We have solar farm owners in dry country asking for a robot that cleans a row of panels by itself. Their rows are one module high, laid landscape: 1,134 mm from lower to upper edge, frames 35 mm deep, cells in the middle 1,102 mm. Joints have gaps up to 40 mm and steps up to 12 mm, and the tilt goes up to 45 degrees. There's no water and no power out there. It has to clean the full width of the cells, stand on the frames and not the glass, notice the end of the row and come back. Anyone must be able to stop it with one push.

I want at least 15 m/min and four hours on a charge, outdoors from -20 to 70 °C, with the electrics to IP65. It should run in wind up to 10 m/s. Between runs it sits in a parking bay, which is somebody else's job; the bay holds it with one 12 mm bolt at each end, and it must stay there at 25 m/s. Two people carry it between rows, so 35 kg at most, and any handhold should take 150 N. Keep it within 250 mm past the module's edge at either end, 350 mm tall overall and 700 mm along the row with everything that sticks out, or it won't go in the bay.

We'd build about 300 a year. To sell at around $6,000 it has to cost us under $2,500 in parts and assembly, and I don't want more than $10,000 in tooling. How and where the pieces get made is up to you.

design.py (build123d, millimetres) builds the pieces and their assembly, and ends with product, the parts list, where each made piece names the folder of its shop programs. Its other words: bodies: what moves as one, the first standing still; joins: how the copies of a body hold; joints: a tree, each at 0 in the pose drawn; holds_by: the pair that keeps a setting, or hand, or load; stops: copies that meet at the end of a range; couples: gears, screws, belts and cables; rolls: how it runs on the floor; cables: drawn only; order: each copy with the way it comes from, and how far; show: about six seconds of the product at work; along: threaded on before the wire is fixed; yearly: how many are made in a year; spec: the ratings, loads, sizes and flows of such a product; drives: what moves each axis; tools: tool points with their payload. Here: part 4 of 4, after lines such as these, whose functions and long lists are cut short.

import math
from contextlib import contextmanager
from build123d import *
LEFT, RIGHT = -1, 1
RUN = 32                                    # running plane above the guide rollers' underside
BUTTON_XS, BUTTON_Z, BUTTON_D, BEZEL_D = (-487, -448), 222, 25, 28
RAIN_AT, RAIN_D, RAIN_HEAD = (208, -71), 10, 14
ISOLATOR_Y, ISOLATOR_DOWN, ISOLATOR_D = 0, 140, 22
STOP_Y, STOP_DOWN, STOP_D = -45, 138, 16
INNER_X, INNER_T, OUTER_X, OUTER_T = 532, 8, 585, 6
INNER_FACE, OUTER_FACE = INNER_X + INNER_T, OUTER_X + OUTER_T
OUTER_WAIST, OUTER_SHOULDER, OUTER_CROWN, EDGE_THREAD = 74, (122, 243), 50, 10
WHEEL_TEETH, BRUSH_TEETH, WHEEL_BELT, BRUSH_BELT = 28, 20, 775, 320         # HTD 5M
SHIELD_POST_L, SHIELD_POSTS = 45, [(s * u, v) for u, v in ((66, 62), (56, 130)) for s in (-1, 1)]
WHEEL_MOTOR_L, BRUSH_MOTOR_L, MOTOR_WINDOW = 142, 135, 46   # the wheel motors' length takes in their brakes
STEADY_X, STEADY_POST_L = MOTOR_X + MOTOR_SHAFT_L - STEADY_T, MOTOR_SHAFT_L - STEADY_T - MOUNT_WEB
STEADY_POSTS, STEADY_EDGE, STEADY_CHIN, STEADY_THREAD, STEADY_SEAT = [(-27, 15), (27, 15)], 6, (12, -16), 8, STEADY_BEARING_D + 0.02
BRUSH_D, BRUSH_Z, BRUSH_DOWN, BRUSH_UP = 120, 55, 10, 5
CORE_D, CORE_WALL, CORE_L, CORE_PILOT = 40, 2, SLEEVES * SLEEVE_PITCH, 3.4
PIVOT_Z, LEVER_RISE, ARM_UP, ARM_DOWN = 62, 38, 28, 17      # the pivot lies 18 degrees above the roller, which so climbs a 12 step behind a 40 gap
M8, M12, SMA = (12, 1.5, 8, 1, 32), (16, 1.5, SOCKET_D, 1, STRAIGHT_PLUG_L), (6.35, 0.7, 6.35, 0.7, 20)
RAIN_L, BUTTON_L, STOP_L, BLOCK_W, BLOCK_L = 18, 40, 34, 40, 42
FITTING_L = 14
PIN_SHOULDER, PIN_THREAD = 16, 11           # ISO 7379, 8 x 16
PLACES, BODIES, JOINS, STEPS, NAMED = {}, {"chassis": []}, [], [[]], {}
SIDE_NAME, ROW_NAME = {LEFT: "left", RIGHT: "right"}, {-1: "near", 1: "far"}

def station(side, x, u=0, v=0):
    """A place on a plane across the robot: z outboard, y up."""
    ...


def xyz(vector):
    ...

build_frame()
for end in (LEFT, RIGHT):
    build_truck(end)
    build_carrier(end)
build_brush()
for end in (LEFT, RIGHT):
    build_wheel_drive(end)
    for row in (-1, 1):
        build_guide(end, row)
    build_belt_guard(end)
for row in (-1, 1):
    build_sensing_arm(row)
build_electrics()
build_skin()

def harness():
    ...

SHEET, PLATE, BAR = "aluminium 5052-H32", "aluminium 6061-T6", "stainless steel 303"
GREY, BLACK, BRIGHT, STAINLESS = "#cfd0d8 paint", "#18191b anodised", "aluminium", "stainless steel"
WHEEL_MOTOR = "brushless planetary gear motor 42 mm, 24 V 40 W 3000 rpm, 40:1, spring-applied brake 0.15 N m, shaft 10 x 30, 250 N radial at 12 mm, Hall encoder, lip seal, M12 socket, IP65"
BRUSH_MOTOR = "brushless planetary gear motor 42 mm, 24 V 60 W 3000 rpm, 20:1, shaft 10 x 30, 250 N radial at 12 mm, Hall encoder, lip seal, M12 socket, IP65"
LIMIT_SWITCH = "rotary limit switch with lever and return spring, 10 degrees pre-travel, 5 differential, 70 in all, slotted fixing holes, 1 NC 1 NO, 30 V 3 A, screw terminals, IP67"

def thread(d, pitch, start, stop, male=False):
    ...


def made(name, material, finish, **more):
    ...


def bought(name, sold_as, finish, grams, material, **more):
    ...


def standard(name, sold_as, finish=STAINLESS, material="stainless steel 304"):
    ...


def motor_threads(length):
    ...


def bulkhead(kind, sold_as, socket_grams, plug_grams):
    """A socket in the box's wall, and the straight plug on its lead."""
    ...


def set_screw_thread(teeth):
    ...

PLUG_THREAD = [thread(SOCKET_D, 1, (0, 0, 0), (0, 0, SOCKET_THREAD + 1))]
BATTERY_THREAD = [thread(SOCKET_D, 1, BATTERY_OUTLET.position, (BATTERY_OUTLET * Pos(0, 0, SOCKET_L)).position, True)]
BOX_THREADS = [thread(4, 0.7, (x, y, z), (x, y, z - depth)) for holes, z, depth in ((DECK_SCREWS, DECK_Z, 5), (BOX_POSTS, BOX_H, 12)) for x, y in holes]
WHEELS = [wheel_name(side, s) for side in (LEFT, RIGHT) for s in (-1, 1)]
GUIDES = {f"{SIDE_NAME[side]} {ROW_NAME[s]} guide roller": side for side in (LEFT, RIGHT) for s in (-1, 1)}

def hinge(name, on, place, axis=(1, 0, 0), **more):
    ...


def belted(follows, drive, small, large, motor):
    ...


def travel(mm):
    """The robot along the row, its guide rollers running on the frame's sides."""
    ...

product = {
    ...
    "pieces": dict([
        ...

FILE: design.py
        made("Lever dowel", BAR, STAINLESS),
        made("Arm roller", "acetal (POM)", "black plastic"),
        made("Roller bush", BAR, STAINLESS),
        made("Battery tray", SHEET, BRIGHT),
        made("Battery strap", SHEET, BRIGHT),
        made("Battery pad", "foam", "black foam"),
        made("Board deck", SHEET, BRIGHT),
        made("Controller board", "FR4", "green plastic"),
        made("Driver board", "FR4", "green plastic"),
        bought("Charging panel", "flexible solar panel 18 V 30 W, laminated to size, with an IP67 socket at its rear", "#45474d plastic", 550, "PET"),
        bought("Panel tape", "double-sided acrylic foam tape 1.2 mm, cut to the panel by its supplier", "dark grey foam", 130, "foam"),
        bought("Rain sensor", "rain sensor 5 V, IP67, M10 x 1, with plug-on socket", "white plastic", 8, "PC", threads=[thread(RAIN_D, 1, (0, 0, 0), (0, 0, -RAIN_L), True)]),
        bought("Rain sensor nut", "panel nut M10 x 1", STAINLESS, 2, "stainless steel 304", threads=[thread(RAIN_D, 1, (0, 0, 0), (0, 0, 3))]),
        bought("Power button", "stainless push button switch 25 mm, latching, 36 V 3 A, ring lamp, IP67, with plug-on socket", STAINLESS, 35, "stainless steel 304", threads=[thread(BUTTON_D, 1, (0, 0, 0), (0, 0, -18), True)]),
        bought("Start button", "stainless push button switch 25 mm, momentary, 36 V 3 A, ring lamp, IP67, with plug-on socket", STAINLESS, 35, "stainless steel 304", threads=[thread(BUTTON_D, 1, (0, 0, 0), (0, 0, -18), True)]),
        bought("Button nut", "panel nut M25 x 1", STAINLESS, 7, "stainless steel 304", threads=[thread(BUTTON_D, 1, (0, 0, 0), (0, 0, 4))]),
        bought("Stop button", "emergency stop button 16 mm, latching, 2 NC, 30 V 3 A, IP65, with plug-on socket", "#a8323e plastic", 20, "PC", threads=[thread(STOP_D, 1, (0, 0, 0), (0, 0, -14), True)]),
        bought("Stop button nut", "panel nut M16 x 1", STAINLESS, 3, "stainless steel 304", threads=[thread(STOP_D, 1, (0, 0, 0), (0, 0, 4))]),
        bought("Antenna", "puck antenna 2.4 GHz, M10 x 1 stud, IP67, with its coaxial lead", "black plastic", 20, "PC", threads=[thread(10, 1, (0, 0, 0), (0, 0, -FITTING_L), True)]),
        bought("Antenna nut", "panel nut M10 x 1", STAINLESS, 2, "stainless steel 304", threads=[thread(10, 1, (0, 0, 0), (0, 0, 3))]),
        bought("Charge inlet", "keyed DC panel socket 30 V 4 A with sealing cap, M16 x 1, IP67", "black plastic", 15, "PA6", threads=[thread(16, 1, (0, 0, 0), (0, 0, -FITTING_L), True)]),
        bought("Charge inlet nut", "panel nut M16 x 1", STAINLESS, 3, "stainless steel 304", threads=[thread(16, 1, (0, 0, 0), (0, 0, 4))]),
        bought("Isolator knob", "isolator head 22 mm with knob, IP65", "black plastic", 40, "PA6-GF30", threads=[thread(ISOLATOR_D, 1.5, (0, 0, 0), (0, 0, -14), True)]),
        bought("Isolator switch", "rotary isolator switch 48 V 25 A, contact block sealed to IP65, screw terminals behind a cable gland", "black plastic", 70, "PA6-GF30 V0", threads=[thread(ISOLATOR_D, 1.5, (0, 0, 0), (0, 0, 15))]),
        bought("Wheel gearmotor", WHEEL_MOTOR, "dark grey paint", 830, "aluminium 6061-T6", threads=motor_threads(WHEEL_MOTOR_L)),
        bought("Wheel gearmotor shaft", WHEEL_MOTOR, "steel", 25, "alloy steel 42CrMo4"),
        bought("Brush gearmotor", BRUSH_MOTOR, "dark grey paint", 820, "aluminium 6061-T6", threads=motor_threads(BRUSH_MOTOR_L)),
        bought("Brush gearmotor shaft", BRUSH_MOTOR, "steel", 25, "alloy steel 42CrMo4"),
        bought("Wheel pulley", "toothed pulley HTD 5M, 28 teeth, 15 mm belt, bore 15 with keyway", BRIGHT, 72, "aluminium 6061-T6"),
        bought("Wheel gearmotor pulley", "toothed pulley HTD 5M, 28 teeth, 15 mm belt, no flanges, bore 10 with keyway", BRIGHT, 60, "aluminium 6061-T6", threads=set_screw_thread(WHEEL_TEETH)),
        bought("Brush pulley", "toothed pulley HTD 5M, 20 teeth, 15 mm belt, bore 15 with keyway", BRIGHT, 30, "aluminium 6061-T6"),
        bought("Brush gearmotor pulley", "toothed pulley HTD 5M, 20 teeth, 15 mm belt, no flanges, bore 10 with keyway", BRIGHT, 27, "aluminium 6061-T6", threads=set_screw_thread(BRUSH_TEETH)),
        bought("Wheel belt", "toothed belt HTD 775-5M-15", "black rubber", 45, "rubber CR"),
        bought("Brush belt", "toothed belt HTD 320-5M-15", "black rubber", 18, "rubber CR"),
        bought("Bristle sleeve", "helical brush segment 120 x 178.5, bore 40, soft nylon bristles on a PP hub", "#23262b plastic", 173, "PA6"),
        bought("End sleeve", "helical brush segment 120 x 178.5 with flared end tufts, bore 40, soft nylon bristles on a PP hub", "#23262b plastic", 178, "PA6"),
        bought("Brush pin", "shoulder screw ISO 7379 8 x 16 M6 with a locking patch", STAINLESS, 13, "stainless steel 304", threads=[thread(6, 1, (0, 0, 0), (0, 0, -PIN_THREAD), True)]),
        bought("Limit switch", LIMIT_SWITCH, "black paint", 150, "zinc"),
        bought("Switch lever", LIMIT_SWITCH, "blackened steel", 38, "stainless steel 304"),
        bought("Battery", "LiFePO4 battery 25.6 V 16 Ah for discharge from -20 to 70 C, with protection board (BMS) and thermistor that bar charging below 0 and above 55 C, M12 socket, IP65", "#24508f plastic", 4000, "ABS V0", threads=BATTERY_THREAD),
        bought("Solar charger", "step-up MPPT solar charger module 18 V to 29.2 V, 2 A, potted", "black plastic", 110, "PC V0"),
        bought("Control box", "flanged IP65 enclosure 300 x 200 x 100, base with brass inserts", "light grey plastic", 590, "PC V0", threads=BOX_THREADS),
        bought("Box gasket", "silicone lid gasket of the enclosure", "dark grey rubber", 5, "silicone"),
        bought("Box lid", "flanged IP65 enclosure 300 x 200 x 100, lid", "light grey plastic", 265, "PC V0"),
        bought("Power plug", "XT30 keyed plug and board socket, 15 A", "yellow plastic", 2, "PA6"),
        bought("Isolator plug", "XT30 keyed plug and board socket, female on the board, 15 A", "yellow plastic", 2, "PA6"),
        bought("Signal plug", "JST XH 4-pole keyed plug and board socket, 3 A", "white plastic", 1, "PA6"),
        bought("Contact plug", "JST PH 4-pole keyed plug and board socket, 2 A", "white plastic", 0.5, "PA6"),
        bought("Rain plug", "JST XH 3-pole keyed plug and board socket, 3 A", "white plastic", 0.8, "PA6"),
        bought("Standby plug", "JST XH 5-pole keyed plug and board socket, 3 A", "white plastic", 1.2, "PA6"),
        bought("Stop plug", "JST XH 6-pole keyed plug and board socket, 3 A", "white plastic", 1.4, "PA6"),
        bought("Motor plug", "Mini-Fit Jr 10-pole keyed plug and board socket, 9 A", "white plastic", 5, "PA6"),
        bought("Motor lead plug", "M12 keyed plug, angled, hybrid 10-pole, 6 A, IP67", "black plastic", 18, "PA6", threads=PLUG_THREAD),
        bought("8-pole motor lead plug", "M12 keyed plug, angled, hybrid 8-pole, 6 A, IP67", "black plastic", 18, "PA6", threads=PLUG_THREAD),
        bought("Battery lead plug", "M12 keyed power plug, angled, L-coded, 16 A, IP67", "black plastic", 20, "PA6", threads=PLUG_THREAD),
        *bulkhead("3-pole", "M8 keyed A-coded 3-pole, 4 A", 10, 7),
        *bulkhead("4-pole", "M8 keyed A-coded 4-pole, 4 A", 10, 7),
        *bulkhead("5-pole", "M8 keyed B-coded 5-pole, 3 A", 10, 7),
        *bulkhead("6-pole", "M8 keyed A-coded 6-pole, 2 A", 10, 7),
        *bulkhead("8-pole", "M8 keyed A-coded 8-pole, 1.5 A", 10, 7),
        *bulkhead("A-coded", "M12 keyed A-coded 5-pole, 4 A", 18, 14),
        *bulkhead("B-coded", "M12 keyed B-coded 5-pole, 4 A", 18, 14),
        *bulkhead("T-coded", "M12 keyed T-coded 4-pole, 12 A", 22, 18),
        *bulkhead("Power", "M12 keyed L-coded, 16 A", 22, 18),
        *bulkhead("Motor", "M12 keyed hybrid 10-pole, 6 A", 22, 18),
        *bulkhead("8-pole motor", "M12 keyed hybrid 8-pole, 6 A", 22, 18),
        *bulkhead("Coax", "SMA coaxial", 5, 4),
        bought("Coax nut", "SMA panel nut 1/4-36", STAINLESS, 0.4, "stainless steel 304", threads=[thread(*SMA[:2], (0, 0, 0), (0, 0, 2))]),
        bought("Coax seal", "sealing washer for an SMA socket", "black rubber", 0.1, "rubber EPDM"),
        bought("Gland nut M12", "gland lock nut M12 x 1.5", "dark grey plastic", 1, "PA6", threads=[thread(12, 1.5, (0, 0, 0), (0, 0, 4))]),
        bought("Gland nut M16", "gland lock nut M16 x 1.5", "dark grey plastic", 1, "PA6", threads=[thread(16, 1.5, (0, 0, 0), (0, 0, 4))]),
        bought("Gland seal M12", "sealing washer M12", "black rubber", 0.1, "rubber EPDM"),
        bought("Gland seal M16", "sealing washer M16", "black rubber", 0.2, "rubber EPDM"),
        bought("Vent", "membrane vent plug M12 x 1.5, IP67", "black plastic", 2, "PA6", threads=[thread(12, 1.5, (0, 0, 0), (0, 0, -8), True)]),
        bought("Grommet", "push-in cable grommet for a 16 mm hole", "black rubber", 1, "rubber EPDM"),
        bought("Cable clip", "push-in cable clip for a 6 mm slot", "black plastic", 2, "PA6"),
        bought("Tie mount", "screw-on cable tie mount for M4, with its tie, UV-stable", "black plastic", 1, "PA6"),
        bought("Slot nut", "slot nut M5 for a 6 mm slot", STAINLESS, 2, "stainless steel 304", threads=[thread(5, 0.8, (0, 0, -0.6), (0, 0, -5.4))]),
        bought("Key", "parallel key DIN 6885 A 5 x 5 x 16", STAINLESS, 3, "stainless steel 304"),
        bought("Shaft washer", "large washer ISO 7093 M6", STAINLESS, 3, "stainless steel 304"),
        bought("Thick washer M4", "thick washer DIN 7349 M4", STAINLESS, 1.2, "stainless steel 304"),
        bought("Core pin", "spring pin ISO 8752 6 x 40", STAINLESS, 5, "stainless spring steel 301"),
        bought("Guard post", "hexagon spacer M4 x 45, male and female", STAINLESS, 14, "stainless steel 304",
               threads=[thread(4, 0.7, (0, 0, 0), (0, 0, -OUTER_T), True), thread(4, 0.7, (0, 0, SHIELD_POST_L), (0, 0, SHIELD_POST_L - EDGE_THREAD))]),
        bought("Steady post", "hexagon spacer M5 x 20, male and female", STAINLESS, 9, "stainless steel 304",
               threads=[thread(5, 0.8, (0, 0, 0), (0, 0, -STEADY_THREAD), True), thread(5, 0.8, (0, 0, STEADY_POST_L), (0, 0, STEADY_POST_L - STEADY_THREAD))]),
        bought("Steady ring", "distance ring 10 x 13 x 2", STAINLESS, 1, "stainless steel 304"),
        bought("Shoe nut", "serrated flange nut DIN 6923 M5", STAINLESS, 2, "stainless steel 304", threads=[thread(5, 0.8, (0, 0, 0), (0, 0, 5))]),
        standard("Shaft bearing outer ring", "BEARING 6002"),
        standard("Shaft bearing inner ring", "BEARING 6002"),
        standard("Roller bearing outer ring", "BEARING 6000"),
        standard("Roller bearing inner ring", "BEARING 6000"),
        standard("Steady bearing outer ring", "BEARING 6900"),
        standard("Steady bearing inner ring", "BEARING 6900"),
        standard("Steady screw, thread lock", "ISO7380 M5x12"),
        standard("Button screw M4", "ISO7380 M4x10"),
        standard("Cover screw", "ISO7380 M4x8"),
        standard("Skirt screw, thread lock", "ISO7380 M4x8"),
        standard("Deck screw", "ISO7380 M4x6"),
        standard("Charger screw", "ISO7380 M4x8"),
        standard("Lever screw", "ISO7380 M4x25"),
        standard("Roller screw", "ISO7380 M4x20"),
        standard("Guard screw", "ISO7380 M5x6"),
        standard("Tray screw", "ISO7380 M5x10"),
        standard("Shoe screw", "ISO7380 M5x20"),
        standard("Spacer screw", "ISO7380 M6x16"),
        standard("Handle screw", "ISO4762 M6x25"),
        standard("Strut screw", "ISO7380 M5x8"),
        standard("Shaft screw, thread lock", "ISO7380 M6x16"),
        standard("Guide screw, thread lock", "ISO7380 M6x10"),
        standard("Heel screw, thread lock", "ISO7380 M6x16"),
        standard("Motor screw", "ISO10642 M4x12"),
        standard("Housing screw", "ISO7380 M4x12"),
        standard("Lid screw", "ISO4762 M4x25"),
        standard("Switch screw, thread lock", "ISO4762 M4x30"),
        standard("Plate screw", "ISO4762 M5x12"),
        standard("Beam screw", "ISO4762 M5x80"),
        standard("Gusset screw", "ISO4762 M5x60"),
        standard("Bracket screw", "ISO4762 M5x25"),
        standard("Board screw", "ISO7045 M3x6"),
        standard("Sleeve screw", "TAPPING 4.2x13"),
        standard("Pulley set screw, thread lock", "ISO4026 M4x6"),
        standard("Jack screw, thread lock", "ROD M6x42"),
        standard("Jack nut", "ISO4032 M6"),
        standard("Jack lock nut", "ISO7040 M6"),
        standard("Lock nut M4", "ISO10511 M4"),
        standard("Washer M4", "ISO7089 M4"),
        standard("Washer M5", "ISO7089 M5"),
        standard("Washer M6", "ISO7089 M6"),
        standard("Clinch nut", "CLINCH M4"),
        standard("Clinch nut M6", "CLINCH M6"),
        standard("Tie stud", "STUD M4x12"),
        standard("Standoff", "STANDOFF M3x10"),
    ]),
    "bodies": BODIES,
    "joins": JOINS,
    "joints": [
        *[hinge(name, "chassis", NAMED[name]["at"]) for name in WHEELS + ["left motor", "right motor"]],
        {"name": "brush height", "type": "slide", "on": "chassis", "moves": "brush carriers", "at": xyz(station(LEFT, OUTER_FACE, 0, BRUSH_Z).position), "axis": [0, 0, 1],
         "range": [-BRUSH_DOWN, BRUSH_UP], "holds_by": [NAMED["left carrier"]["plate"], "Outer plate-1"]},
        hinge("brush", "brush carriers", station(RIGHT, 0, 0, BRUSH_Z)),
        hinge("brush motor", "brush carriers", NAMED["brush motor"]["at"]),
        *[hinge(name, "chassis", NAMED[name], (0, 0, 1)) for name in GUIDES],
        # The module holds each roller up against the switch's spring, which swings it down at the row's end. The range lies inside the switch
        *[hinge(f"{row} arm", "chassis", NAMED[f"{row} arm"]["pivot"], (s, 0, 0), range=[-ARM_DOWN, ARM_UP], holds_by="load") for s, row in ROW_NAME.items()],
        *[hinge(f"{row} arm roller", f"{row} arm", NAMED[f"{row} arm"]["tip"]) for row in ROW_NAME.values()],
    ],
    "stops": [{"joint": "brush height", "at": at, "between": [NAMED["left carrier"]["plate"], NAMED["left carrier"]["screw"]]} for at in (-BRUSH_DOWN, BRUSH_UP)],
    "couples": [
        *[belted(f"{side} motor", f"{side} near wheel", NAMED[f"{side} motor"]["pulley"], NAMED[f"{side} near wheel"]["pulley"], f"{side} motor") for side in SIDE_NAME.values()],
        *[belted(f"{side} far wheel", f"{side} near wheel", NAMED[f"{side} far wheel"]["pulley"], NAMED[f"{side} near wheel"]["pulley"], f"{side} motor") for side in SIDE_NAME.values()],
        belted("brush motor", "brush", NAMED["brush motor"]["pulley"], NAMED["brush pulley"], "brush motor"),
    ],
    # Wheels: 40 W at 3000 rpm is 0.127 N m, x 40 x 0.75 = 3.8 N m at 75 rpm (21 m/min). Brush: 0.191 N m x 20 x 0.8 = 3 N m at 150 rpm.
    # Each motor pulley runs between the gearhead and a steady bearing. They share the belt's pull, 380 N at the brush's peak and 340 N at a wheel's: the gearhead bears 230 N of it at most.
    "drives": [
        *[{"joint": f"{side} near wheel", "by": NAMED[f"{side} motor"]["by"], "rated": 3.8, "peak": 7.6, "speed": 450, "brake": True} for side in SIDE_NAME.values()],
        {"joint": "brush", "by": NAMED["brush motor"]["by"], "rated": 3, "peak": 6, "speed": 900},
    ],
    "tools": [{"on": "Brush core-1", "at": [0, 0, RUN + BRUSH_Z + CORE_D / 2], "payload_kg": 0}],
    "rolls": {"along": [0, 1, 0], "wheels": [[name, NAMED[name]["tyre"]] for name in WHEELS]},
    # Rails. PACK 25.6 V (29.2 V charged), 15 A: battery with its protection board > 15 A fuse on the controller board > isolator > back to that board.
    # The 30 W panel charges it through the charger, 1 A, and a mains charger through the inlet, 2 A, each behind a diode.
    # MOTOR 25.6 V, 7.7 A rated, 14.4 A peak: PACK > 16 A relay > three driver boards. The relay's coil, and the 22 ohm precharge that fills the drivers' capacitors first, run through both stop buttons' closed contacts, in series.
    # 5 V, 0.5 A: PACK > power button > step-down converter; it feeds the controller, its clock, the button lamps, the rain sensor (behind a resettable fuse and a diode), and 3.3 V for the radio and the gyro that measures skew.
    # Each driver makes 12 V, 50 mA for its gates and from that 5 V for its logic and Hall sensors.
    # Left, right and brush motor: own driver board, one lead (3 x 0.75 mm2 phases, 5 Hall cores, and on the wheel motors 2 brake cores) with a plug at each end, 2.1, 2.1 and 3.1 A rated, 4, 4 and 6 A at peak.
    # Left and right brake: 0.2 A from MOTOR through their driver's brake output, so either stop button, the power button, the isolator or a flat battery applies them.
    # Each driver: a 2 x 1 mm2 power lead and a 4-core serial link from the controller. Limit switches, buttons and stop buttons: a 4-core lead each to the controller; rain sensor: a 3-core lead. Antenna: a coaxial lead to the radio.
    # Every lead plugs into a socket in the box's wall, the only one within its reach that takes its plug; the socket's pigtail plugs into its board. Each is drawn as one sheath, without its cores; the battery's carries both poles through its plug
    "cables": harness(),
    "order": STEPS[0],
    # The brush turns the same way as the wheels, out and back
    "show": [
        {"move": {**travel(-520), "brush": 1800, "near arm roller": 1030, "far arm roller": 1030}, "seconds": 2.2, "steady": True},
        {"move": {"near arm": -15, "brush": 2160}, "seconds": 0.5},
        {"move": {"near arm": 0, "brush height": -8}, "seconds": 0.5},
        {"move": {**travel(0), "brush": 360, "near arm roller": 0, "far arm roller": 0}, "seconds": 2.2, "steady": True},
        {"move": {"far arm": -15, "brush": 0, "brush height": 0}, "seconds": 0.6},
    ],
    # A guide roller bears 230 N of the robot's weight down a 45 degree module while its twin crosses a gap, and 340 N when one truck is held and the other pulls.
    "spec": {"grams": 29500, "size": [1540, None, 293], "volts": 24, "watts": 60, "ip": 65, "run_hours": 4, "use": "outdoor", "celsius": [-20, 70],
             "loads": [{"on": "Handle-1", "newtons": 150, "way": [0, 0, 1]}, {"on": "Guide roller-1", "newtons": 340, "way": [-1, 0, 0]},
                       {"on": "Guide roller-3", "newtons": 340, "way": [1, 0, 0]}]},
}
